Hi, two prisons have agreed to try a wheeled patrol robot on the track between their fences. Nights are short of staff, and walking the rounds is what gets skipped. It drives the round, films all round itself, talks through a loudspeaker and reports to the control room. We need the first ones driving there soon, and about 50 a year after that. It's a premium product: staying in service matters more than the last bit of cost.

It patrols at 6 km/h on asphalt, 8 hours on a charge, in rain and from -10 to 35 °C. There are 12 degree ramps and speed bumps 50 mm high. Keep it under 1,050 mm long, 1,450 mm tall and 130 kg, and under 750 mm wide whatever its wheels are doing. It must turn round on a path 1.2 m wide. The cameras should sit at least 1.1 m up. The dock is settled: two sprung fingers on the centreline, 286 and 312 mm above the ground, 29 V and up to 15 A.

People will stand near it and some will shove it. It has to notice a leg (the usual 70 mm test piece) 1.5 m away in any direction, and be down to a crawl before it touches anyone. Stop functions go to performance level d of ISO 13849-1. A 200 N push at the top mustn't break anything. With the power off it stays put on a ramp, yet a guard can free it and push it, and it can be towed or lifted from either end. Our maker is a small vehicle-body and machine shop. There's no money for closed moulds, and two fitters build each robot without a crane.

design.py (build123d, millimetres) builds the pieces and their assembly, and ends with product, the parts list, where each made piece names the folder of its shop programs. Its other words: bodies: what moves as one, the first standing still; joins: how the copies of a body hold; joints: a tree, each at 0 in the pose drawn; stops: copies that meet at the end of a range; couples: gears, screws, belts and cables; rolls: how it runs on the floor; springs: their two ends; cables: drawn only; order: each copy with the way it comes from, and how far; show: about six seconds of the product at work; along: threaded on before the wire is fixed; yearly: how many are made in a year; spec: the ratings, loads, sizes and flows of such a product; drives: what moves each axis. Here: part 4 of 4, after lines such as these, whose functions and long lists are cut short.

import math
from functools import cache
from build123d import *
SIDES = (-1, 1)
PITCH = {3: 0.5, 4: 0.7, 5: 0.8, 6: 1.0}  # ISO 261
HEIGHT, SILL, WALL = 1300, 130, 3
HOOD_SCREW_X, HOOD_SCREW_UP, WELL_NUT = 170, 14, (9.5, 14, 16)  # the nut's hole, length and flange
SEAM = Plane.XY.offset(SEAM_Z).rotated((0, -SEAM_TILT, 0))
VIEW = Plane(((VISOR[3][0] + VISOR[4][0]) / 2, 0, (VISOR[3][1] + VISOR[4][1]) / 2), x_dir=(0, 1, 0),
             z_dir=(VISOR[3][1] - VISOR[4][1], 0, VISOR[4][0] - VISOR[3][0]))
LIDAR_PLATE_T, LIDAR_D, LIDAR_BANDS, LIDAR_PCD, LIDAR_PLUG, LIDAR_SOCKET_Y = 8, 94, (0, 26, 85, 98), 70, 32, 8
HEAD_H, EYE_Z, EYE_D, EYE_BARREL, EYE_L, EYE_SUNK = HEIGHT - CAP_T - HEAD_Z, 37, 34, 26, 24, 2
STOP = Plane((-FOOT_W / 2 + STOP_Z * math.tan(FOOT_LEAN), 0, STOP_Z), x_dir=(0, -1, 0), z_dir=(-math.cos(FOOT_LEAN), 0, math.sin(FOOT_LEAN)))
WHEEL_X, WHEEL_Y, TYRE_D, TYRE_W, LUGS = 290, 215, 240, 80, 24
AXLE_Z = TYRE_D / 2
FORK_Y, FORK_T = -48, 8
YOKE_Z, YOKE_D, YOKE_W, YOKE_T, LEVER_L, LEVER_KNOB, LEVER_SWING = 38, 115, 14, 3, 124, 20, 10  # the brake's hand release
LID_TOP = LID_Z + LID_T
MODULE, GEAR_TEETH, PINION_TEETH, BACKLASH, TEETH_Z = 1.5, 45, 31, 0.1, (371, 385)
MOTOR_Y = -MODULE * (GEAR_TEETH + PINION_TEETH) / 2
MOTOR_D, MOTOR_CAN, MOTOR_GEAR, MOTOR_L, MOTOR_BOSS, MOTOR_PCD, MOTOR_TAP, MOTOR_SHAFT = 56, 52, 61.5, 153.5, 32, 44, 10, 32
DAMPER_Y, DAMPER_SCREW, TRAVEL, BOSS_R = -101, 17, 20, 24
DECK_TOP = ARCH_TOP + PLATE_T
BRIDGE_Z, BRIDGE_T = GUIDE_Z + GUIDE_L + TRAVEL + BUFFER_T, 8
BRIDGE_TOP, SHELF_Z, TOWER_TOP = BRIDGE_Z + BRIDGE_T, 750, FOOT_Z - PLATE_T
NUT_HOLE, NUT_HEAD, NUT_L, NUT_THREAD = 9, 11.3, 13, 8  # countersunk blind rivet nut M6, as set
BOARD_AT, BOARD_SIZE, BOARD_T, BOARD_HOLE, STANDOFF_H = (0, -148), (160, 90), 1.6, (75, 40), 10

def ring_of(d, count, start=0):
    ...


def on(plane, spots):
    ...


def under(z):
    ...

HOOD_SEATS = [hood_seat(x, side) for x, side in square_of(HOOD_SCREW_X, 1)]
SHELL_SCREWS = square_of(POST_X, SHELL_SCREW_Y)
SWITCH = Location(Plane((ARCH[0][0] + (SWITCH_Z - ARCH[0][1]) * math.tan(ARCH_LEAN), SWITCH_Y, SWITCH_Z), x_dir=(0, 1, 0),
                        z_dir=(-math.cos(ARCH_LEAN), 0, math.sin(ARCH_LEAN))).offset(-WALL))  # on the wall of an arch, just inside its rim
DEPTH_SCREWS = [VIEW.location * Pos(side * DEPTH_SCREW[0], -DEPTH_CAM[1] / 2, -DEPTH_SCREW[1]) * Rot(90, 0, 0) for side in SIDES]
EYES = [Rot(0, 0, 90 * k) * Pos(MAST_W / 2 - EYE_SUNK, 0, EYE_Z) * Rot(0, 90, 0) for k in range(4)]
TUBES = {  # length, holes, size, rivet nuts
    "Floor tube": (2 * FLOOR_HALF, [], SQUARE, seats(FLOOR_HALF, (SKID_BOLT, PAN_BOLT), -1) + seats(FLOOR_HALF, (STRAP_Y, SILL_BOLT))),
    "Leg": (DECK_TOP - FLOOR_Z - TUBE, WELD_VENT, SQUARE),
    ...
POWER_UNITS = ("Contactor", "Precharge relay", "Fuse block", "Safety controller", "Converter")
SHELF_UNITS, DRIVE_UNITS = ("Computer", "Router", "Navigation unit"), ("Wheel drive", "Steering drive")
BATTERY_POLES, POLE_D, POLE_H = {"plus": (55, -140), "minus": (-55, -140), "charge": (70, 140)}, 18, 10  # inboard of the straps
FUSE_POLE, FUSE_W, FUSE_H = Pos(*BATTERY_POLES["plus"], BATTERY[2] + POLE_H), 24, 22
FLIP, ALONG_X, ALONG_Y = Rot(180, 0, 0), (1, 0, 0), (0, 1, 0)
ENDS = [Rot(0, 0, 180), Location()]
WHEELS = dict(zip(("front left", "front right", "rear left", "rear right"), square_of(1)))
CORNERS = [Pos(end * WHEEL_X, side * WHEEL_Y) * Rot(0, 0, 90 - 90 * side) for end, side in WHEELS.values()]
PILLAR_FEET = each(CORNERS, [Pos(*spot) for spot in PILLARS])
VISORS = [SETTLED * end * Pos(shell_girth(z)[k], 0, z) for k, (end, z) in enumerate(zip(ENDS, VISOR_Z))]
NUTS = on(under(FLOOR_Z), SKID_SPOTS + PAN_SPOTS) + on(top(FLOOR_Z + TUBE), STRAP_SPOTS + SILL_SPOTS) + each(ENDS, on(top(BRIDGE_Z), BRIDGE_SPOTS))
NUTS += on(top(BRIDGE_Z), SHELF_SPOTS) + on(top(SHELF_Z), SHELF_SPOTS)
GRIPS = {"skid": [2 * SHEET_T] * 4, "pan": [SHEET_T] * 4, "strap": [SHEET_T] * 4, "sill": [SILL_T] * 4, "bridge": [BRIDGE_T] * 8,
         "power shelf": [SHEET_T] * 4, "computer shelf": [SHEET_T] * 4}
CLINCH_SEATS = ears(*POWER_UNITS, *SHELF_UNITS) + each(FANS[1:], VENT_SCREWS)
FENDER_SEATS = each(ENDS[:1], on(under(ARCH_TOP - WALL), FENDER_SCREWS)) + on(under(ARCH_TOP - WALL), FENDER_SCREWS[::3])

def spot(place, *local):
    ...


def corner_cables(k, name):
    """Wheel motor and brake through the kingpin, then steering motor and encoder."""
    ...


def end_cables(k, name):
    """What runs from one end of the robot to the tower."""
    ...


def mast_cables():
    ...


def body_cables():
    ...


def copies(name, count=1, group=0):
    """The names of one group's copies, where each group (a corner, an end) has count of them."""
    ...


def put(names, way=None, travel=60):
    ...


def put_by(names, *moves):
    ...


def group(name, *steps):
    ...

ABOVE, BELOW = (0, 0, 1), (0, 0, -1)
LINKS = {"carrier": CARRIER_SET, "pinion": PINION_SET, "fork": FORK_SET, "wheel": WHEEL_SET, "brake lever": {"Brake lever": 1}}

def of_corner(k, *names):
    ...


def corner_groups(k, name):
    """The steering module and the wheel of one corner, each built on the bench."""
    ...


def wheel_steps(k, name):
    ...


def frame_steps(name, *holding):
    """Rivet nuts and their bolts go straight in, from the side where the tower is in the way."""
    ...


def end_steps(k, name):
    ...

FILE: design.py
def visor_group(k, name):
    view = (VISORS[k] * VIEW.location).z_axis.direction
    under_camera = (VISORS[k] * DEPTH_SCREWS[0]).z_axis.direction
    return group(
        f"{name} visor",
        put([f"Visor-{k + 1}"]),
        put([f"Visor pane-{k + 1}"], view),
        put([f"Depth camera-{k + 1}"], -view),
        put(copies("Depth camera screw", 2, k), under_camera, 12),
    )


NUMBERED, END_NAMES = list(enumerate(WHEELS)), list(enumerate(("front", "rear")))
SHELF_NUTS, SHELF_UNIT_SCREWS = ([names[: 2 * len(POWER_UNITS)], names[2 * len(POWER_UNITS) :]] for names in
                                 (copies("Clinch nut", len(CLINCH_SEATS)), copies("Unit screw", 2 * len(POWER_UNITS + SHELF_UNITS))))
ORDER = [
    # frame
    put(copies("Floor tube", 2)),
    put(copies("Leg", 4), ABOVE),
    put(copies("Lower rail", 2), ABOVE),
    put(copies("Deck", 2), BELOW),
    put(copies("Strut", 8), ABOVE),
    put(copies("Upper rail", 2), ABOVE),
    put(copies("Tower post", 4), ABOVE),
    put(copies("Shelf rail", 2), ABOVE, 300),
    put(copies("Cross tube", 2), ABOVE, 300),
    *[put([f"Outrigger-{n + 1}"], (0, math.copysign(1, y), 0)) for n, (_, y) in enumerate(SHELL_SCREWS)],
    put(copies("Top rail", 2), ABOVE),
    put(["Cross tube-3"], ABOVE),
    put(["Mast plate-1"], ABOVE),
    put(copies("Roof pad", 2), ABOVE),
    put(copies("Rivet nut", 4), SEAM.z_dir),
    *frame_steps("Frame nut", *GRIPS),
    put(["Mast grommet-1"], BELOW),
    *[put([f"{piece}-{k + 1}"], (way, 0, 0)) for k, way in enumerate(SIDES) for piece in ("Comb tape", "Cable comb")],
    *[put([f"Floor seal-{k + 1}"], (way, 0, 0)) for k, way in enumerate(SIDES)],
    # running gear
    put(copies("Pillar", 8), ABOVE),
    put(copies("Fender", 2), BELOW, 250),
    put(copies("Fender washer", len(FENDER_SEATS)), BELOW),
    put(copies("Fender screw", len(FENDER_SEATS)), BELOW),
    put(["Blanking plug-1"], (ENDS[0] * SWITCH * FLIP).z_axis.direction),
    group("filter", put(["Filter cup-1"]), put(["Air filter-1"], ABOVE)),
    put(["@filter"], BELOW),
    put(copies("Filter screw", 2), BELOW),
    put(copies("Splash ring", 4), ABOVE),
    put(copies("Lead bush", 2), ABOVE),
    put(["Loudspeaker-1", "Fan-1"], ABOVE, 150),
    put(copies("Loudspeaker screw", 4) + copies("Fan screw", 4), ABOVE, 150),
    put(copies("Rebound buffer", 8), ABOVE, 220),
    *[step for k, name in NUMBERED for step in corner_groups(k, name)],
    put([f"@{name} module" for name in WHEELS], ABOVE, 300),
    put(copies("Spring", 8), ABOVE, 170),
    *[step for k, name in END_NAMES for step in end_steps(k, name)],
    *frame_steps("Frame bolt", "bridge"),
    put([f"@{name} steering motor" for name in WHEELS], ABOVE, 200),
    put(copies("Motor plate screw", 16), ABOVE, 180),
    *[put([f"Damper-{k + 1}", f"Damper rod-{k + 1}"], ABOVE, 170) for k, _ in NUMBERED],
    put(copies("Damper screw", 8), ABOVE, 100),
    put(copies("Fork", 4), BELOW),
    put(copies("Fork screw", 16), BELOW),
    *[step for k, name in NUMBERED for step in wheel_steps(k, name)],
    # battery and electrics
    group("floor", put(["Floor pan-1"]), put(["Ballast-1"], BELOW), put(copies("Ballast screw", 4), ABOVE)),
    put(["@floor"], BELOW),
    *frame_steps("Frame bolt", "pan"),
    put([f"@{name} bumper" for _, name in END_NAMES], BELOW, 280),
    *frame_steps("Frame bolt", "skid"),
    put(copies("Brace screw", 4), BELOW),
    put(["Battery-1"], ALONG_Y, 520),
    *[put_by([copy], (0, 0, 40), (0, 200 * side, 0))
      for copy, side in (("Main fuse-1", -1), ("Pole screw-1", -1), ("Fuse cover-1", -1), ("Pole boot-1", -1), ("Pole boot-2", 1))],
    *[group(f"strap {n}", put([f"Battery strap-{n}"]), put([f"Battery pad-{n}"], BELOW)) for n in (1, 2)],
    *[put_by([f"@strap {n + 1}"], (0, 0, 10), (0, 200 * side, 0)) for n, side in enumerate(SIDES)],
    *frame_steps("Frame bolt", "strap"),
    *[group(f"sill {n + 1}", put([f"Sill-{n + 1}"]), put([f"Battery pad-{n + 3}"], (0, -side, 0))) for n, side in enumerate(SIDES)],
    *[put([f"@sill {n + 1}"], (0, side, 0), 120) for n, side in enumerate(SIDES)],
    *frame_steps("Frame bolt", "sill"),
    put_by(["Main switch-1"], SWITCH.z_axis.direction * 25, (0, -100, 0)),
    put_by(["Panel nut-1"], SWITCH.z_axis.direction * -22, (0, -100, 0)),
    group(
        "power shelf",
        put(["Power shelf-1"]),
        put(SHELF_NUTS[0], BELOW),
        put([f"{name}-1" for name in POWER_UNITS], ABOVE),
        put(SHELF_UNIT_SCREWS[0], ABOVE),
    ),
    put_by(["@power shelf"], (0, 0, 15), (0, 500, 0)),
    *frame_steps("Frame bolt", "power shelf"),
    group(
        "computer shelf",
        put(["Computer shelf-1"]),
        put(SHELF_NUTS[1], BELOW),
        put([f"{name}-1" for name in SHELF_UNITS] + ["Fan-2"], ABOVE),
        put(SHELF_UNIT_SCREWS[1] + copies("Fan screw", 4, 1), ABOVE),
        put(copies("Standoff", 4), ABOVE),
        put(copies("Standoff screw", 4), BELOW),
        put(["Vehicle board-1"], ABOVE),
        put(copies("Board screw", 4), ABOVE),
    ),
    put_by(["@computer shelf"], (0, 0, 15), (0, 500, 0)),
    *frame_steps("Frame bolt", "computer shelf"),
    # covers
    *[visor_group(k, name) for k, name in END_NAMES],
    *[group(f"{name} lamp", put([f"Lamp lens-{k + 1}"]), put([f"LED tape-{k + 1}"], (-WHEELS[name][0], -WHEELS[name][1], 0), 20)) for k, name in NUMBERED],
    group(
        "body",
        put(["Body shell-1"]),
        *[put([f"Welt-{k + 1}"], (way, 0, 0), 320) for k, way in enumerate(SIDES)],
        *[put([f"Well nut-{n + 1}"], seat.z_axis.direction) for n, seat in enumerate(HOOD_SEATS)],
        *[put([f"@{name} visor"], (SIDES[k], 0, 0)) for k, name in END_NAMES],
        *[put([f"@{name} lamp"], (*way, 0)) for name, way in WHEELS.items()],
        put(copies("Contact holder", 2), (-1, 0, 0)),
        put(copies("Charge contact", 2), ALONG_X),
        *[put(copies(name, count), (-1, 0, 0)) for name, count in (("Contact washer", 4), ("Contact screw", 4), ("Contact lug", 2), ("Lug screw", 2))],
    ),
    put(["@body"], ABOVE, 900),
    put(copies("Shell washer", 4), SEAM.z_dir),
    put(copies("Shell screw", 4), SEAM.z_dir),
    # mast
    group(
        "foot",
        put(["Mast foot-1"]),
        put(["Stop plate-1"], STOP.z_dir),
        put(["Stop button-1"], STOP.z_dir),
        put(["Panel nut-2"], -STOP.z_dir, 30),
        put(copies("Foot insert", 4), BELOW),
        put(["Mast gasket-1"], ABOVE, 130),
    ),
    group(
        "head",
        put(["Camera head-1"]),
        put(copies("Head insert", 6), ABOVE, 100),
        *[put([f"Camera-{n + 1}", f"Camera lens-{n + 1}"], eye.z_axis.direction) for n, eye in enumerate(EYES)],
        *[put_by([f"Camera nut-{n + 1}"], eye.z_axis.direction * -EYE_L, (0, 0, 80)) for n, eye in enumerate(EYES)],
        put(["Camera hub-1"], ABOVE, 100),
        put(copies("Hub board screw", 2), ABOVE, 100),
    ),
    group(
        "mast",
        put(["Lidar plate-1"]),
        put(["Lidar base-1", "Lidar window-1", "Lidar cap-1"], ABOVE),
        put(copies("Lidar screw", 4), BELOW),
        put(copies("Mast post", 3) + ["Duct post-1"], ABOVE, 120),
        put(copies("Post screw", 3), BELOW),
        put(["Lidar plate-2"], ABOVE),
        put(copies("Post screw", 3, 1), ABOVE),
        put(["Lower duct seal-1"], BELOW),
        put(["Upper duct seal-1"], ABOVE),
        put(["@foot"], BELOW),
        put(copies("Plate washer", 4), BELOW, 110),
        put(copies("Plate screw", 4), BELOW, 120),
        put(["@head"], ABOVE),
        put(copies("Plate washer", 4, 1), ABOVE, 100),
        put(copies("Plate screw", 4, 1), ABOVE, 110),
        put(["Cap gasket-1"], ABOVE),
        put(["Mast cap-1"], ABOVE),
        put(copies("Cap screw", 4), ABOVE),
    ),
    put(["@mast"], ABOVE),
    put(copies("Mast screw", 4), BELOW),
    put(["Hood-1"], ABOVE, 850),
    *[put([f"Hood screw-{n + 1}"], seat.z_axis.direction) for n, seat in enumerate(HOOD_SEATS)],
]


def welds():
    """Each tube to those that it meets; corners are counted front left, front right, rear left, rear right."""
    pairs = [("Mast plate-1", rail) for rail in copies("Top rail", 2)] + [("Cross tube-3", rail) for rail in copies("Top rail", 2)]
    for k in range(4):
        n, end, side = k + 1, k // 2 + 1, k % 2 + 1
        pairs += [(f"Leg-{n}", f"Floor tube-{end}"), (f"Leg-{n}", f"Lower rail-{side}"), (f"Deck-{end}", f"Lower rail-{side}")]
        pairs += [(f"Strut-{strut}", f"{rail}-{side}") for strut in (n, n + 4) for rail in ("Lower rail", "Upper rail")]
        pairs += [(f"Bumper stay-{n}", f"{other}-{end}") for other in ("Skid plate", "Bumper beam")] + [(f"Bumper brace-{n}", f"Bumper beam-{end}")]
        pairs += [(f"Tower post-{n}", other)
                  for other in (f"Upper rail-{side}", f"Shelf rail-{side}", f"Top rail-{side}", f"Cross tube-{end}", f"Outrigger-{n}")]
    return [[*pair, "weld"] for pair in pairs]


CORNER_JOINS = [
    ("Guide", "Carrier", "glue"),
    ("Pinion bush", "Carrier", "press"),
    ("Wheel motor magnet ring", "Rim", "glue"),
    ("Tyre", "Rim", "press"),
    ("Wheel seal", "Inner wheel cover", "press"),
    ("Hub cable seal", "Stator hub", "press"),
    ("Kingpin cable seal", "Kingpin", "press"),
    ("Wheel bearing inner ring", "Wheel shaft", "press"),
    ("Kingpin bearing inner ring", "Kingpin", "press"),
    ("Kingpin bearing outer ring", "Kingpin sleeve", "press"),
    ("Dowel", "Kingpin", "press"),
    ("Gear stop pin", "Steering gear", "press"),
    ("Lid stop pin", "Carrier lid", "press"),
]


def joins():
    # Screws in metal are set with threadlocker; wheel covers, cameras and lidar plates are bedded in flange sealant
    tie = lambda names, other, how: [[name, other, how] for name in names]
    found = welds() + tie(SHELF_NUTS[0], "Power shelf-1", "press") + tie(SHELF_NUTS[1], "Computer shelf-1", "press")
    found += tie(copies("Lamp lens", 4) + copies("Visor", 2) + copies("Contact holder", 2) + copies("Welt", 2), "Body shell-1", "glue")
    found += tie(copies("Well nut", 4), "Body shell-1", "press") + tie(copies("Pole boot", 2), "Battery-1", "press")
    found += tie(copies("Head insert", 6), "Camera head-1", "press") + tie(copies("Foot insert", 4), "Mast foot-1", "press")  # melted in
    found += [["Mast gasket-1", "Mast foot-1", "glue"], ["Mast grommet-1", "Mast plate-1", "press"]]
    found += tie(["Lower duct seal-1", "Upper duct seal-1"], "Duct post-1", "press")
    found += [["Fuse cover-1", "Main fuse-1", "press"], ["Blanking plug-1", "Fender-1", "press"]]
    for n, nut in enumerate(NUTS, 1):
        x, y, z = nut.position
        rail = f"Floor tube-{1 + (x > 0)}" if z < DECK_TOP else f"{'Shelf' if z > BRIDGE_TOP else 'Upper'} rail-{1 + (y > 0)}"
        found.append([f"Frame nut-{n}", rail, "crimp"])
    for n in (1, 2):
        bonded = [("Safety edge", "Fender"), ("Beam tape", "Bumper beam"), ("Beam tape", "Fender"), ("Floor seal", "Floor tube"),
                  ("Battery pad", "Battery strap"), ("Visor pane", "Visor"), ("Roof pad", "Top rail"), ("Comb tape", "Cross tube"), ("Cable comb", "Comb tape")]
        found += [[f"{a}-{n}", f"{b}-{n}", "glue"] for a, b in bonded]
        found += [[f"Lead bush-{n}", f"Deck-{n}", "press"], [f"Beam bush-{n}", f"Bumper beam-{n}", "press"]]
        found += [[f"Battery pad-{n + 2}", f"Sill-{n}", "glue"]] + tie(copies("Splash ring", 2, n - 1), f"Fender-{n}", "glue")
    for k, _ in NUMBERED:
        found += [[f"LED tape-{k + 1}", f"Lamp lens-{k + 1}", "glue"], [f"Rivet nut-{k + 1}", f"Outrigger-{k + 1}", "crimp"]]
        found += tie(of_corner(k, "Pillar", "Rebound buffer"), f"Deck-{k // 2 + 1}", "glue") + tie(of_corner(k, "Bump buffer"), f"Bridge-{k // 2 + 1}", "glue")
        for name, other, how in CORNER_JOINS:
            found += tie(of_corner(k, name), f"{other}-{k + 1}", how)
    return found

def corner_joints(k, name):
    at = lambda y, z: [round(v, 2) for v in spot(CORNERS[k], 0, y, z)]
    return [
        {"name": f"{name} suspension", "type": "slide", "on": "frame", "moves": f"{name} carrier", "at": at(MOTOR_Y, LID_TOP), "axis": [0, 0, 1],
         "range": [-TRAVEL, TRAVEL]},
        {"name": f"{name} steering", "type": "hinge", "on": f"{name} carrier", "moves": f"{name} fork", "at": at(0, TEETH_Z[0]), "axis": [0, 0, 1],
         "range": [-90, 90]},
        {"name": f"{name} pinion", "type": "hinge", "on": f"{name} carrier", "moves": f"{name} pinion", "at": at(MOTOR_Y, TEETH_Z[0]), "axis": [0, 0, 1]},
        {"name": f"{name} wheel", "type": "hinge", "on": f"{name} fork", "moves": f"{name} wheel", "at": at(0, AXLE_Z), "axis": [0, -1, 0]},
        {"name": f"{name} brake release", "type": "hinge", "on": f"{name} fork", "moves": f"{name} brake lever",
         "at": at(FORK_Y - FORK_T - YOKE_Z, AXLE_Z), "axis": [-WHEELS[name][1], 0, 0], "range": [0, LEVER_SWING],
         "holds_by": of_corner(k, "Brake", "Brake lever")},
    ]


def steered(*angles):
    return {f"{name} steering": angle for name, angle in zip(WHEELS, angles)}


def sprung(*heights):
    return {f"{name} suspension": height for name, height in zip(WHEELS, heights)}


def made(folder, material, finish, *threads, **more):
    return {"folder": folder, "material": material, "finish": finish, **({"threads": list(threads)} if threads else {}), **more}


def bought(name, material, finish, grams, *threads, **more):
    return {"bought": name, "material": material, "finish": finish, "grams": grams, **({"threads": list(threads)} if threads else {}), **more}


def thread(d, place, length, male=False, pitch=None):
    """A thread that runs down the z axis of a place."""
    return {"male": male, "d": d, "pitch": pitch or PITCH[d], "from": [round(v, 3) for v in spot(place, 0, 0, 0)],
            "to": [round(v, 3) for v in spot(place, 0, 0, -length)]}


ALU, SHEET_ALU, TUBE_ALU, C45, KINGPIN_STEEL = "aluminium 6061-T6", "aluminium 5052-H32", "aluminium 6063-T6", "steel C45", "alloy steel 42CrMo4"
POST_ALU = "aluminium 7075-T6"
WHEEL_MOTOR = "frameless outrunner hub motor kit 140 x 32, 24 V, 10 N m, 133 rpm, Hall sensors"
STEERING_MOTOR = "planetary gear motor 56 mm, 24 V, 30 rpm, 10 N m"
BRAKE = "enclosed spring-applied holding brake 16 N m, 24 V, bore 14, 103 x 52, IP65, with latching hand release and its interlock contact"
ENCODER, DAMPER = "absolute magnetic ring encoder 51 x 20, 14 bit, 5 V, SSI", "hydraulic damper 20 x 68, stroke 50, 250 N s/m, flange"
LIDAR_UNIT = "3D lidar 94 x 98, 32 lines, 360 degrees, with protective fields and two safety outputs, 24 V 10 W, IP67"
CAMERA = "wide-angle camera 2 MP, 120 degrees, 5 V 1 W, IP67"
STANDARD = {
    "ISO4762 M6x30": ["Pole screw"],
    "ISO4762 M6x20": ["Frame bolt"],
    "ISO4762 M6x16": ["Stator screw", "Mast screw", "Post screw"],
    "ISO4762 M5x60": ["Brake screw"],
    "ISO4762 M5x16": ["Lid screw", "Plate screw"],
    "ISO4762 M5x12": ["Motor screw", "Motor plate screw"],
    "ISO4762 M4x30": ["Fan screw"],
    "ISO4762 M4x14": ["Lidar screw"],
    "ISO4762 M4x10": ["Damper screw", "Unit screw", "Drive screw"],
    "ISO4762 M4x8": ["Loudspeaker screw"],
    "ISO4762 M3x16": ["Reader screw"],
    "ISO4762 M3x8": ["Contact screw"],
    "ISO4762 M3x6": ["Standoff screw", "Board screw", "Depth camera screw", "Hub board screw"],
    "ISO4762 M3x5": ["Lug screw"],
    "ISO10642 M6x20": ["Hub screw"],
    "ISO10642 M6x16": ["Fork screw", "Wheel screw"],
    "ISO10642 M5x16": ["Sleeve screw"],
    "ISO10642 M4x16": ["Outer rim screw"],
    "ISO10642 M4x12": ["Inner rim screw", "Ballast screw"],
    "ISO10642 M3x10": ["Cap screw", "Cover screw"],
    "ISO7380 M5x20": ["Shell screw"],
    "ISO7380 M5x12": ["Filter screw"],
    "ISO7380 M5x10": ["Fender screw", "Brace screw"],
    "ISO7380 M4x8": ["Guard screw"],
    "ISO4026 M5x8": ["Pinion set screw"],
    "ISO4026 M4x6": ["Encoder set screw"],
    "ISO7089 M3": ["Contact washer"],
    "ISO2338 6x16": ["Gear stop pin", "Lid stop pin"],
    "ISO2338 5x12": ["Dowel"],
    "CLINCH M4": ["Clinch nut"],
    "INSERT M6x12": ["Foot insert"],
    "INSERT M3x5": ["Head insert"],
    "BEARING 6003": ["Wheel bearing outer ring", "Wheel bearing inner ring"],  # sealed on both sides
    "BEARING 6005": ["Kingpin bearing outer ring", "Kingpin bearing inner ring"],  # sealed on both sides
}
SPIN = round(math.degrees(math.atan2(WHEEL_X, WHEEL_Y)))  # the wheels' angle for turning on the spot

product = {
    "name": "Outdoor patrol robot",
    "yearly": 50,
    "pieces": {
        **{name: made(name.lower().replace(" ", "_"), TUBE_ALU, "aluminium") for name in TUBES},
        "Deck": made("deck", ALU, "aluminium"),
        "Bridge": made("bridge", ALU, "aluminium"),
        "Mast plate": made("mast_plate", ALU, "aluminium"),
        "Floor pan": made("floor_pan", SHEET_ALU, "black paint"),
        "Ballast": made("ballast", "mild steel S235", "black paint"),
        "Skid plate": made("skid_plate", SHEET_ALU, "black paint"),
        "Bumper stay": made("bumper_stay", TUBE_ALU, "black paint"),
        "Bumper beam": made("bumper_beam", TUBE_ALU, "black paint"),
        "Bumper brace": made("bumper_brace", SHEET_ALU, "black paint"),
        "Sill": made("sill", SHEET_ALU, "black paint"),
        "Battery strap": made("battery_strap", SHEET_ALU, "aluminium"),
        "Power shelf": made("power_shelf", SHEET_ALU, "aluminium"),
        "Computer shelf": made("computer_shelf", SHEET_ALU, "aluminium"),
        "Pillar": made("pillar", "hardened shaft steel", "chrome"),
        "Guide": made("guide", ALU, "aluminium"),
        "Guide spacer": made("guide_spacer", ALU, "aluminium"),
        **{name: made("buffer", "rubber", "black rubber") for name in ("Rebound buffer", "Bump buffer")},
        "Battery pad": made("battery_pad", "foam", "black rubber"),  # firm closed-cell EPDM
        "Filter cup": made("filter_cup", "PA12", "black plastic"),
        "Splash ring": made("splash_ring", "rubber EPDM", "black rubber"),
        "Cable comb": made("cable_comb", "PA12", "black plastic"),
        "Spring": made("spring", "spring steel", "zinc steel"),
        "Carrier": made("carrier", ALU, "aluminium"),
        "Carrier lid": made("carrier_lid", ALU, "aluminium"),
        "Motor plate": made("motor_plate", ALU, "aluminium"),
        "Kingpin sleeve": made("kingpin_sleeve", ALU, "#141518 anodised"),
        "Kingpin spacer": made("kingpin_spacer", ALU, "aluminium"),
        "Kingpin": made("kingpin", KINGPIN_STEEL, "blackened steel"),
        "Steering gear": made("steering_gear", C45, "blackened steel"),
        "Pinion": made("pinion", C45, "blackened steel"),
        "Fork": made("fork", "structural steel S355", "black paint"),
        "Cable guard": made("cable_guard", "stainless steel 304", "steel"),
        "Stator hub": made("stator_hub", ALU, "#141518 anodised"),
        "Wheel spacer": made("wheel_spacer", ALU, "aluminium"),
        "Wheel shaft": made("wheel_shaft", C45, "zinc steel"),
        "Rim": made("rim", ALU, "#141518 anodised"),
        "Outer wheel cover": made("outer_cover", ALU, "#2e2c29 paint"),
        "Tyre ring": made("tyre_ring", ALU, "#2e2c29 paint"),
        "Inner wheel cover": made("inner_cover", ALU, "#2e2c29 paint"),
        "Fender": made("fender", "ASA", "#2d323a plastic"),
        "Body shell": made("body_shell", "ASA", "#1f242e plastic"),
        "Hood": made("hood", "ASA", "#f3f6fa plastic"),
        "Lamp lens": made("lamp_lens", "resin", "white plastic"),
        "Visor": made("visor", "PA12", "#6f747c paint"),
        "Visor pane": made("visor_pane", "acrylic", "#15171a plastic"),
        "Charge contact": made("charge_contact", "brass C260", "nickel"),
        "Contact holder": made("contact_holder", "PA12", "black plastic"),
        "Mast foot": made("mast_foot", "PA12", "#141518 paint"),
        "Stop plate": made("stop_plate", "acrylic", "#d8c832 plastic"),
        "Lidar plate": made("lidar_plate", ALU, "#141518 anodised"),
        "Mast post": made("mast_post", POST_ALU, "#141518 anodised"),
        "Duct post": made("duct_post", POST_ALU, "#141518 anodised"),
        "Cap gasket": made("cap_gasket", "foam", "black rubber"),  # closed-cell EPDM
        "Camera head": made("camera_head", "PA12", "#141518 paint"),
        "Mast cap": made("mast_cap", "PA12", "#141518 paint"),
        "Vehicle board": made("vehicle_board", "FR4", "green"),
        "Tyre": bought("press-on solid tyre 240 x 80, for a 156 rim, block tread", "rubber", "black rubber", 1900),
        "Wheel motor stator": bought(WHEEL_MOTOR, "laminated silicon steel", "steel", 900),
        "Wheel motor winding": bought(WHEEL_MOTOR, "copper", "copper", 520),
        "Wheel motor magnet ring": bought(WHEEL_MOTOR, "steel ring with neodymium magnets", "nickel", 590),
        "Wheel seal": bought("rotary shaft seal 70 x 90 x 10, type AS, nbr, packed with grease between its lips", "rubber", "black rubber", 55),
        "Breather": bought("membrane vent plug M6, hexagon 10, IP68", "stainless steel 304", "steel", 4, thread(6, Location(), 7, True)),
        "Brake": bought(BRAKE, "mild steel S235", "black paint", 2100),
        "Brake lever": bought(BRAKE, "zinc steel", "zinc steel", 130),
        "Brake rotor": bought(BRAKE, "steel hub, aluminium disc with linings", "black plastic", 144),
        "Steering gearbox": bought(STEERING_MOTOR, "steel and zinc", "steel", 800, *[thread(5, Pos(*at), MOTOR_TAP) for at in ring_of(MOTOR_PCD, 4, 45)]),
        "Steering motor": bought(STEERING_MOTOR, "zinc steel", "zinc steel", 900),
        "Steering motor shaft": bought(STEERING_MOTOR, C45, "steel", 35),
        "Encoder ring": bought(ENCODER, "aluminium", "aluminium", 45, thread(4, Plane.YZ.offset(16).location * Pos(0, 14), 6)),
        "Encoder reader": bought(ENCODER, "PBT-GF30", "black plastic", 10),
        "Damper": bought(DAMPER, "steel", "blackened steel", 110),
        "Damper rod": bought(DAMPER, "steel", "chrome", 68, thread(6, Location(), 7, True)),
        "Guide bush": bought("self-aligning linear ball bush 20 x 32 x 45, ISO 10285, with two wipers, C 4 kN", "bearing steel and POM", "black plastic", 66),
        "Pinion bush": bought("flanged composite bush 16 x 18 x 12, flange 24", "steel, bronze and PTFE", "zinc steel", 6.3),
        "Shaft circlip": bought("shaft circlip DIN 471 17 x 1, groove 16.2 x 1.1", "spring steel", "blackened steel", 0.8, flexible=True),
        "Gear circlip": bought("shaft circlip DIN 471 22 x 1.2, groove 21 x 1.3", "spring steel", "blackened steel", 1.5, flexible=True),
        "Hub circlip": bought("bore circlip DIN 472 35 x 1.5, groove 37 x 1.6", "spring steel", "blackened steel", 3.3, flexible=True),
        "Sleeve circlip": bought("bore circlip DIN 472 47 x 1.75, groove 49.5 x 1.85", "spring steel", "blackened steel", 6.5, flexible=True),
        "Brake key": bought("parallel key DIN6885 A 5 x 5 x 16, steel C45", C45, "steel", 2.9),
        "Gear key": bought("parallel key DIN6885 A 6 x 6 x 14, steel C45", C45, "steel", 3.6),
        "Rivet nut": bought("blind rivet nut M5, flat head, sheet 0.5-3, steel", "zinc steel", "zinc steel", 2, thread(5, Pos(0, 0, -6.5), 5.5)),
        "Panel nut": bought("thin panel nut M22x1, hexagon 25, 3 thick, brass", "brass", "nickel", 4.5, thread(22, FLIP, 3, pitch=1)),
        "Frame nut": bought("blind rivet nut M6, countersunk head, sheet 1.5-4, steel", "zinc steel", "zinc steel", 4,
                            thread(6, Pos(0, 0, NUT_THREAD - NUT_L), NUT_THREAD)),
        "Camera nut": bought("slotted ring nut M26x1, 33 across, 3 thick", "aluminium", "aluminium", 2.5, thread(EYE_BARREL, FLIP, 3, pitch=1)),
        **{name: bought("large washer ISO7093 M5, 15 x 1", "stainless steel 304", "steel", 1.2)
           for name in ("Fender washer", "Shell washer", "Plate washer")},
        "Contact lug": bought("ring terminal M3, 2.5 mm2, bent 90 degrees, tinned", "copper", "nickel", 1),
        "Lead bush": bought("slit push-in cable seal for a 10 mm hole, one way of 3", "rubber EPDM", "black rubber", 1),
        "Beam bush": bought("slit push-in cable sleeve for a 5 mm hole, 20 long, bore 3", "rubber EPDM", "black rubber", 1),
        "Mast grommet": bought("slit push-in grommet for a 32 mm hole, bore 27", "rubber EPDM", "black rubber", 2),
        "Lower duct seal": bought("slit push-in cable sleeve for an 8 mm hole, 33 long, one flat way of 6 x 1.5", "rubber EPDM", "black rubber", 2),
        "Upper duct seal": bought("slit push-in cable sleeve for an 8 mm hole, 22 long, one flat way of 6 x 1.5", "rubber EPDM", "black rubber", 1.4),
        "Hub cable seal": bought("slit push-in cable seal for a 10 mm hole, one way of 6", "rubber EPDM", "black rubber", 1),
        "Kingpin cable seal": bought("slit push-in cable seal for a 12 mm hole, ways of 6 and 3", "rubber EPDM", "black rubber", 1),
        "Blanking plug": bought("push-in blanking plug for a 22.5 mm hole", "rubber EPDM", "black rubber", 4),
        "Well nut": bought("rubber well nut M5 for a 9.5 mm hole, flange 16 x 3", "rubber EPDM", "black rubber", 3,
                           thread(5, Pos(0, 0, -WELL_NUT[1] / 2), WELL_NUT[1] / 2)),
        "Hood screw": {"bought": "ISO7380 M5x20", "finish": "#f3f6fa paint"},
        "Mast gasket": bought("hollow D seal 10 x 8, self-adhesive, cut to 590", "foam", "black rubber", 12),
        "Floor seal": bought("closed-cell sealing strip 12 x 11, self-adhesive, cut to 600", "foam", "black rubber", 12),
        "Beam tape": bought("double-sided acrylic foam bonding tape 38 x 2, cut to 480 and pierced for the lead", "acrylic foam", "black rubber", 26),
        "Comb tape": bought("double-sided acrylic foam bonding tape 16 x 2, cut to 120", "acrylic foam", "black rubber", 2.8),
        "Welt": bought("fender welt, cove 14 x 9, cut to 1240", "rubber EPDM", "#2d323a rubber", 60),
        "Roof pad": bought("rubber bumper 25 x 18", "rubber", "black rubber", 9),
        "Air filter": bought("open-cell filter foam 64 x 20, 30 ppi, washable", "foam", "black rubber", 2),
        "Fuse cover": bought("insulating cap for a terminal fuse", "rubber EPDM", "red rubber", 4),
        "Pole boot": bought("insulating boot for an 18 mm battery pole", "rubber EPDM", "black rubber", 4),
        "Standoff": bought("hexagon standoff M3 x 10, female-female, 5.5 across flats, brass", "brass", "brass", 1.8,
                           thread(3, Pos(0, 0, STANDOFF_H), STANDOFF_H)),
        "Battery": bought("LiFePO4 battery 25.6 V 80 Ah, with protection, thermistor, heater, CAN gauge and one-way charge port, IP67", "ABS",
                          "#24508c plastic", 17000, thread(6, FUSE_POLE, POLE_H)),
        "Main fuse": bought("terminal fuse 80 A 58 V, for an M6 pole", "PBT-GF30", "red plastic", 60),
        "Main switch": bought("battery main switch 100 A 48 V, 22 mm panel, removable key, insulated terminals, IP67", "PA6-GF30", "red plastic", 160,
                              thread(22, Pos(0, 0, WALL), 11, True, 1)),
        "Contactor": bought("sealed DC contactor 100 A, with mirror contact, coil 24 V 3 W with fast suppressor", "PBT-GF30", "black plastic", 350),
        "Precharge relay": bought("precharge relay with 10 ohm resistor, coil 24 V 1 W, IP67", "PBT-GF30", "black plastic", 90),
        "Safety controller": bought("mobile safety controller 24 V 4 W, PL d, with 8k2 inputs and twelve monitored outputs of 3 A, IP67", "PBT-GF30",
                                    "yellow plastic", 280),
        "Fuse block": bought("fuse block with minus bar, 2 x 40 A switched, 15 A and 7.5 A live, 20 A charge, IP65", "PA6-GF30", "black plastic", 260),
        "Converter": bought("DC-DC converter 24 V to 12 V, 15 A, IP67", "aluminium", "aluminium", 500),
        "Computer": bought("fanless computer 12 V 40 W, with powered Ethernet, USB, CAN and audio, IP65", "aluminium", "grey paint", 1500),
        "Router": bought("LTE and Wi-Fi router, powered over Ethernet, 5 W, with aerials", "aluminium", "black paint", 220),
        "Navigation unit": bought("GNSS receiver with inertial unit and patch aerial, USB 5 V 1 W", "ABS", "white plastic", 130),
        "Wheel drive": bought("two-channel brushless servo drive 24 V, 2 x 10 A, 25 A peak, CAN, with safe torque off, speed and direction, "
                              "two separately fed brake outputs with open-circuit test and a fused outlet, IP65", "aluminium", "blue paint", 380),
        "Steering drive": bought("two-channel DC servo drive 24 V, 2 x 5 A, 10 A peak, CAN, with two SSI inputs, IP65", "aluminium", "blue paint", 200),
        "Loudspeaker": bought("active loudspeaker 82 mm, 12 V 15 W, IP65", "ABS", "black plastic", 260),
        "Fan": bought("axial fan 80 x 80 x 25, 12 V 2 W, 64 m3/h, IP68", "PBT-GF30", "black plastic", 74),
        "Safety edge": bought("safety edge 14 x 14 x 522, with 8k2 end resistor, 24 V 10 mA, self-adhesive, IP67", "rubber EPDM", "#4a4e55 rubber", 110),
        "LED tape": bought("side-bending LED tape 12 V 1.2 W, white, IP67", "TPU", "white plastic", 4),
        "Depth camera": bought("stereo depth camera 90 x 25 x 24, USB 5 V 3 W", "aluminium", "aluminium", 75,
                               *[thread(3, place, 6) for place in DEPTH_SCREWS]),
        "Stop button": bought("emergency stop button 22 mm, low palm head, twist to release, two direct-opening contacts, 24 V 1 A, with panel seal, IP67",
                              "stainless steel 304", "#22252a paint", 30, thread(22, Location(), 16, True, 1)),
        "Lidar base": bought(LIDAR_UNIT, "aluminium", "aluminium", 520, *[thread(4, place, 8) for place in on(under(0), ring_of(LIDAR_PCD, 4))]),
        "Lidar window": bought(LIDAR_UNIT, "PC", "#0c0d10 plastic", 230),
        "Lidar cap": bought(LIDAR_UNIT, "aluminium", "aluminium", 80),
        "Camera": bought(CAMERA, "aluminium", "aluminium", 35, thread(EYE_BARREL, Location(), 12, True, 1)),
        "Camera lens": bought(CAMERA, "glass", "#0c0d10 plastic", 2),
        "Camera hub": bought("four-port camera hub, powered over Ethernet, 48 V 6 W, gives 4 x 5 V 0.5 A", "FR4", "green plastic", 20),
        **{name: {"bought": size} for size, names in STANDARD.items() for name in names},
    },
    "bodies": {"frame": [], **{f"{name} {body}": of_corner(k, *pieces) for k, name in NUMBERED for body, pieces in LINKS.items()}},
    "joins": joins(),
    "joints": [joint for k, name in NUMBERED for joint in corner_joints(k, name)],
    "stops": [{"joint": f"{name} {joint}", "at": at, "between": [of_corner(k, a)[0], of_corner(k, b)[0]]} for k, name in NUMBERED
              for joint, at, a, b in (("suspension", -TRAVEL, "Carrier", "Rebound buffer"), ("suspension", TRAVEL, "Guide", "Bump buffer"),
                                      ("brake release", 0, "Brake lever", "Brake"), ("brake release", LEVER_SWING, "Brake lever", "Brake"))],
    "couples": [{"follows": f"{name} pinion", "drive": f"{name} steering", "ratio": -GEAR_TEETH / PINION_TEETH,
                 "between": of_corner(k, "Pinion", "Steering gear")} for k, name in NUMBERED],
    "springs": [{"copy": f"Spring-{n + 1}", "from": [f"{list(WHEELS)[n // 2]} carrier", list(spot(foot, 0, 0, LID_TOP))],
                 "to": ["frame", list(spot(foot, 0, 0, BRIDGE_Z))]} for n, foot in enumerate(PILLAR_FEET)],
    "drives": [{"joint": f"{name} steering", "by": of_corner(k, "Steering gearbox", "Steering motor shaft"), "rated": 14, "peak": 14, "speed": 100}
               for k, name in NUMBERED]
    + [{"joint": f"{name} wheel", "by": of_corner(k, "Wheel motor stator", "Wheel motor magnet ring"), "rated": 10, "peak": 25, "speed": 800,
        "brake": True} for k, name in NUMBERED],
    "rolls": {"along": [-1, 0, 0], "wheels": [[f"{name} wheel", f"Tyre-{k + 1}"] for k, name in NUMBERED]},
    # Battery rail, 25.6 V, 80 A: battery, main fuse, main switch, contactor's input; the minus pole goes to the fuse block's bar (16 mm2).
    # Drive rail, 25.6 V, 2 x 40 A: contactor, fuse block, each end's wheel drive (2 x 6 mm2); its 7.5 A outlet and CAN go on to the steering drive.
    #   The precharge relay bridges the contactor through 10 ohm (2.6 A) for half a second before it closes.
    #   Wheel motors (18 A peak) with their Hall sensors, and brakes (1 A to lift, 0.25 A to stay off): their end's wheel drive, through the
    #   hub, the fork's slot and the kingpin. Steering motors (held to 2.2 A, the gearbox's 10 N m) and encoders (5 V): their end's steering drive.
    # Live rail, 25.6 V: contactor's input, fuse block, converter (15 A) and safety controller (7.5 A).
    # 12 V rail, 15 A: converter to the computer (8 A) and the vehicle board (2 A).
    #   Computer: camera hub and router (powered Ethernet), lidar (Ethernet), depth cameras and navigation unit (USB, 5 V), loudspeaker (12 V), board (CAN).
    #   Vehicle board: CAN to both wheel drives and the battery's gauge; switched 12 V to four lamps and two fans.
    #   The board is the bus's star point and carries its termination (60 ohm) and surge diodes; the units' own terminators are off.
    # Safety rail, 25.6 V, 7.5 A, from the safety controller: lidar (0.4 A), coils of contactor and precharge relay, and one lead to each wheel drive
    #   with the two torque-off channels, the speed and direction limits, and the only supply of its brakes (2 A), which the motors cannot keep alive.
    #   Its inputs: the stop button's two contacts, each edge with its 8k2 resistor, the lidar's two field outputs, the contactor's mirror contact
    #   and the potential-free contact of the vehicle board's run relay.
    #   Its outputs: contactor, precharge relay, torque off (2), speed limit, direction limits (2), brake supplies (2), and its state to the board.
    #   Anything within 1.5 m of the mast holds the wheels to 0.1 m/s, as do steering past 30 degrees and reversing; from there the brakes stop it in 6 mm of an edge's 10.
    #   The fields begin outside the robot's outline, so the posts don't trip them; a blade's shadow is narrower than a leg all through them.
    #   A pressed edge takes torque and brake supply away; then only a crawl away from that edge is allowed.
    #   The stop button, a crushed lead or a welded contactor takes them away and opens the contactor, until the fault is gone and the guard resets it.
    #   A latched hand release opens its brake's circuit; the wheel drives test these, and give no torque until all four are closed.
    # Charge rail, 29 V, 15 A: contacts, the fuse block's 20 A way, the battery's charge port, whose ideal diode leaves the contacts dead.
    # Leads go up the kingpins with their crimped contacts staggered, and then get their plug housings and slit seals; a motor's lead is soldered to its stator.
    # The camera hub's flat outdoor lead (48 V, 0.13 A) goes down the duct post and the foot bare end first, and then gets its lower plug.
    #   Between its seals it lies taut in the blade's slot, bedded in black polyurethane sealant that is wiped flush
    # Cable ties, and the sealed plugs at which the leads of body shell, fenders, wheels and mast part, aren't drawn
    "cables": [c for k, name in NUMBERED for c in corner_cables(k, name)] + [c for k, name in END_NAMES for c in end_cables(k, name)]
    + mast_cables() + body_cables(),
    "order": ORDER,
    "show": [
        {"light": True, "seconds": 0.3},
        {"move": {"roll": 700}, "seconds": 1.2},
        {"move": {"roll": 1000, **steered(25, 18, -25, -18), **sprung(8, 0, 8, 0)}, "seconds": 0.8},
        {"move": {"roll": 1300, **steered(-18, -25, 18, 25), **sprung(0, 8, 0, 8)}, "seconds": 0.8},
        {"move": {**steered(-SPIN, SPIN, SPIN, -SPIN), **sprung(0, 0, 0, 0)}, "seconds": 0.9},
        {"move": steered(-90, 90, 90, -90), "seconds": 0.5},
        {"move": steered(0, 0, 0, 0), "seconds": 0.9},
        {"move": {"roll": 2000}, "seconds": 1.2},
    ],
    "spec": {
        "size": [None, None, HEIGHT], "volts": 25.6, "watts": 200, "run_hours": 8,
        "grams": 110000,
        "hot": {"Battery-1": 45},  # where the heater of its cells cuts out
        "loads": [{"on": "Camera head-1", "newtons": 200, "way": [0, 1, 0]}],  # about the push that would tip it
    },
}
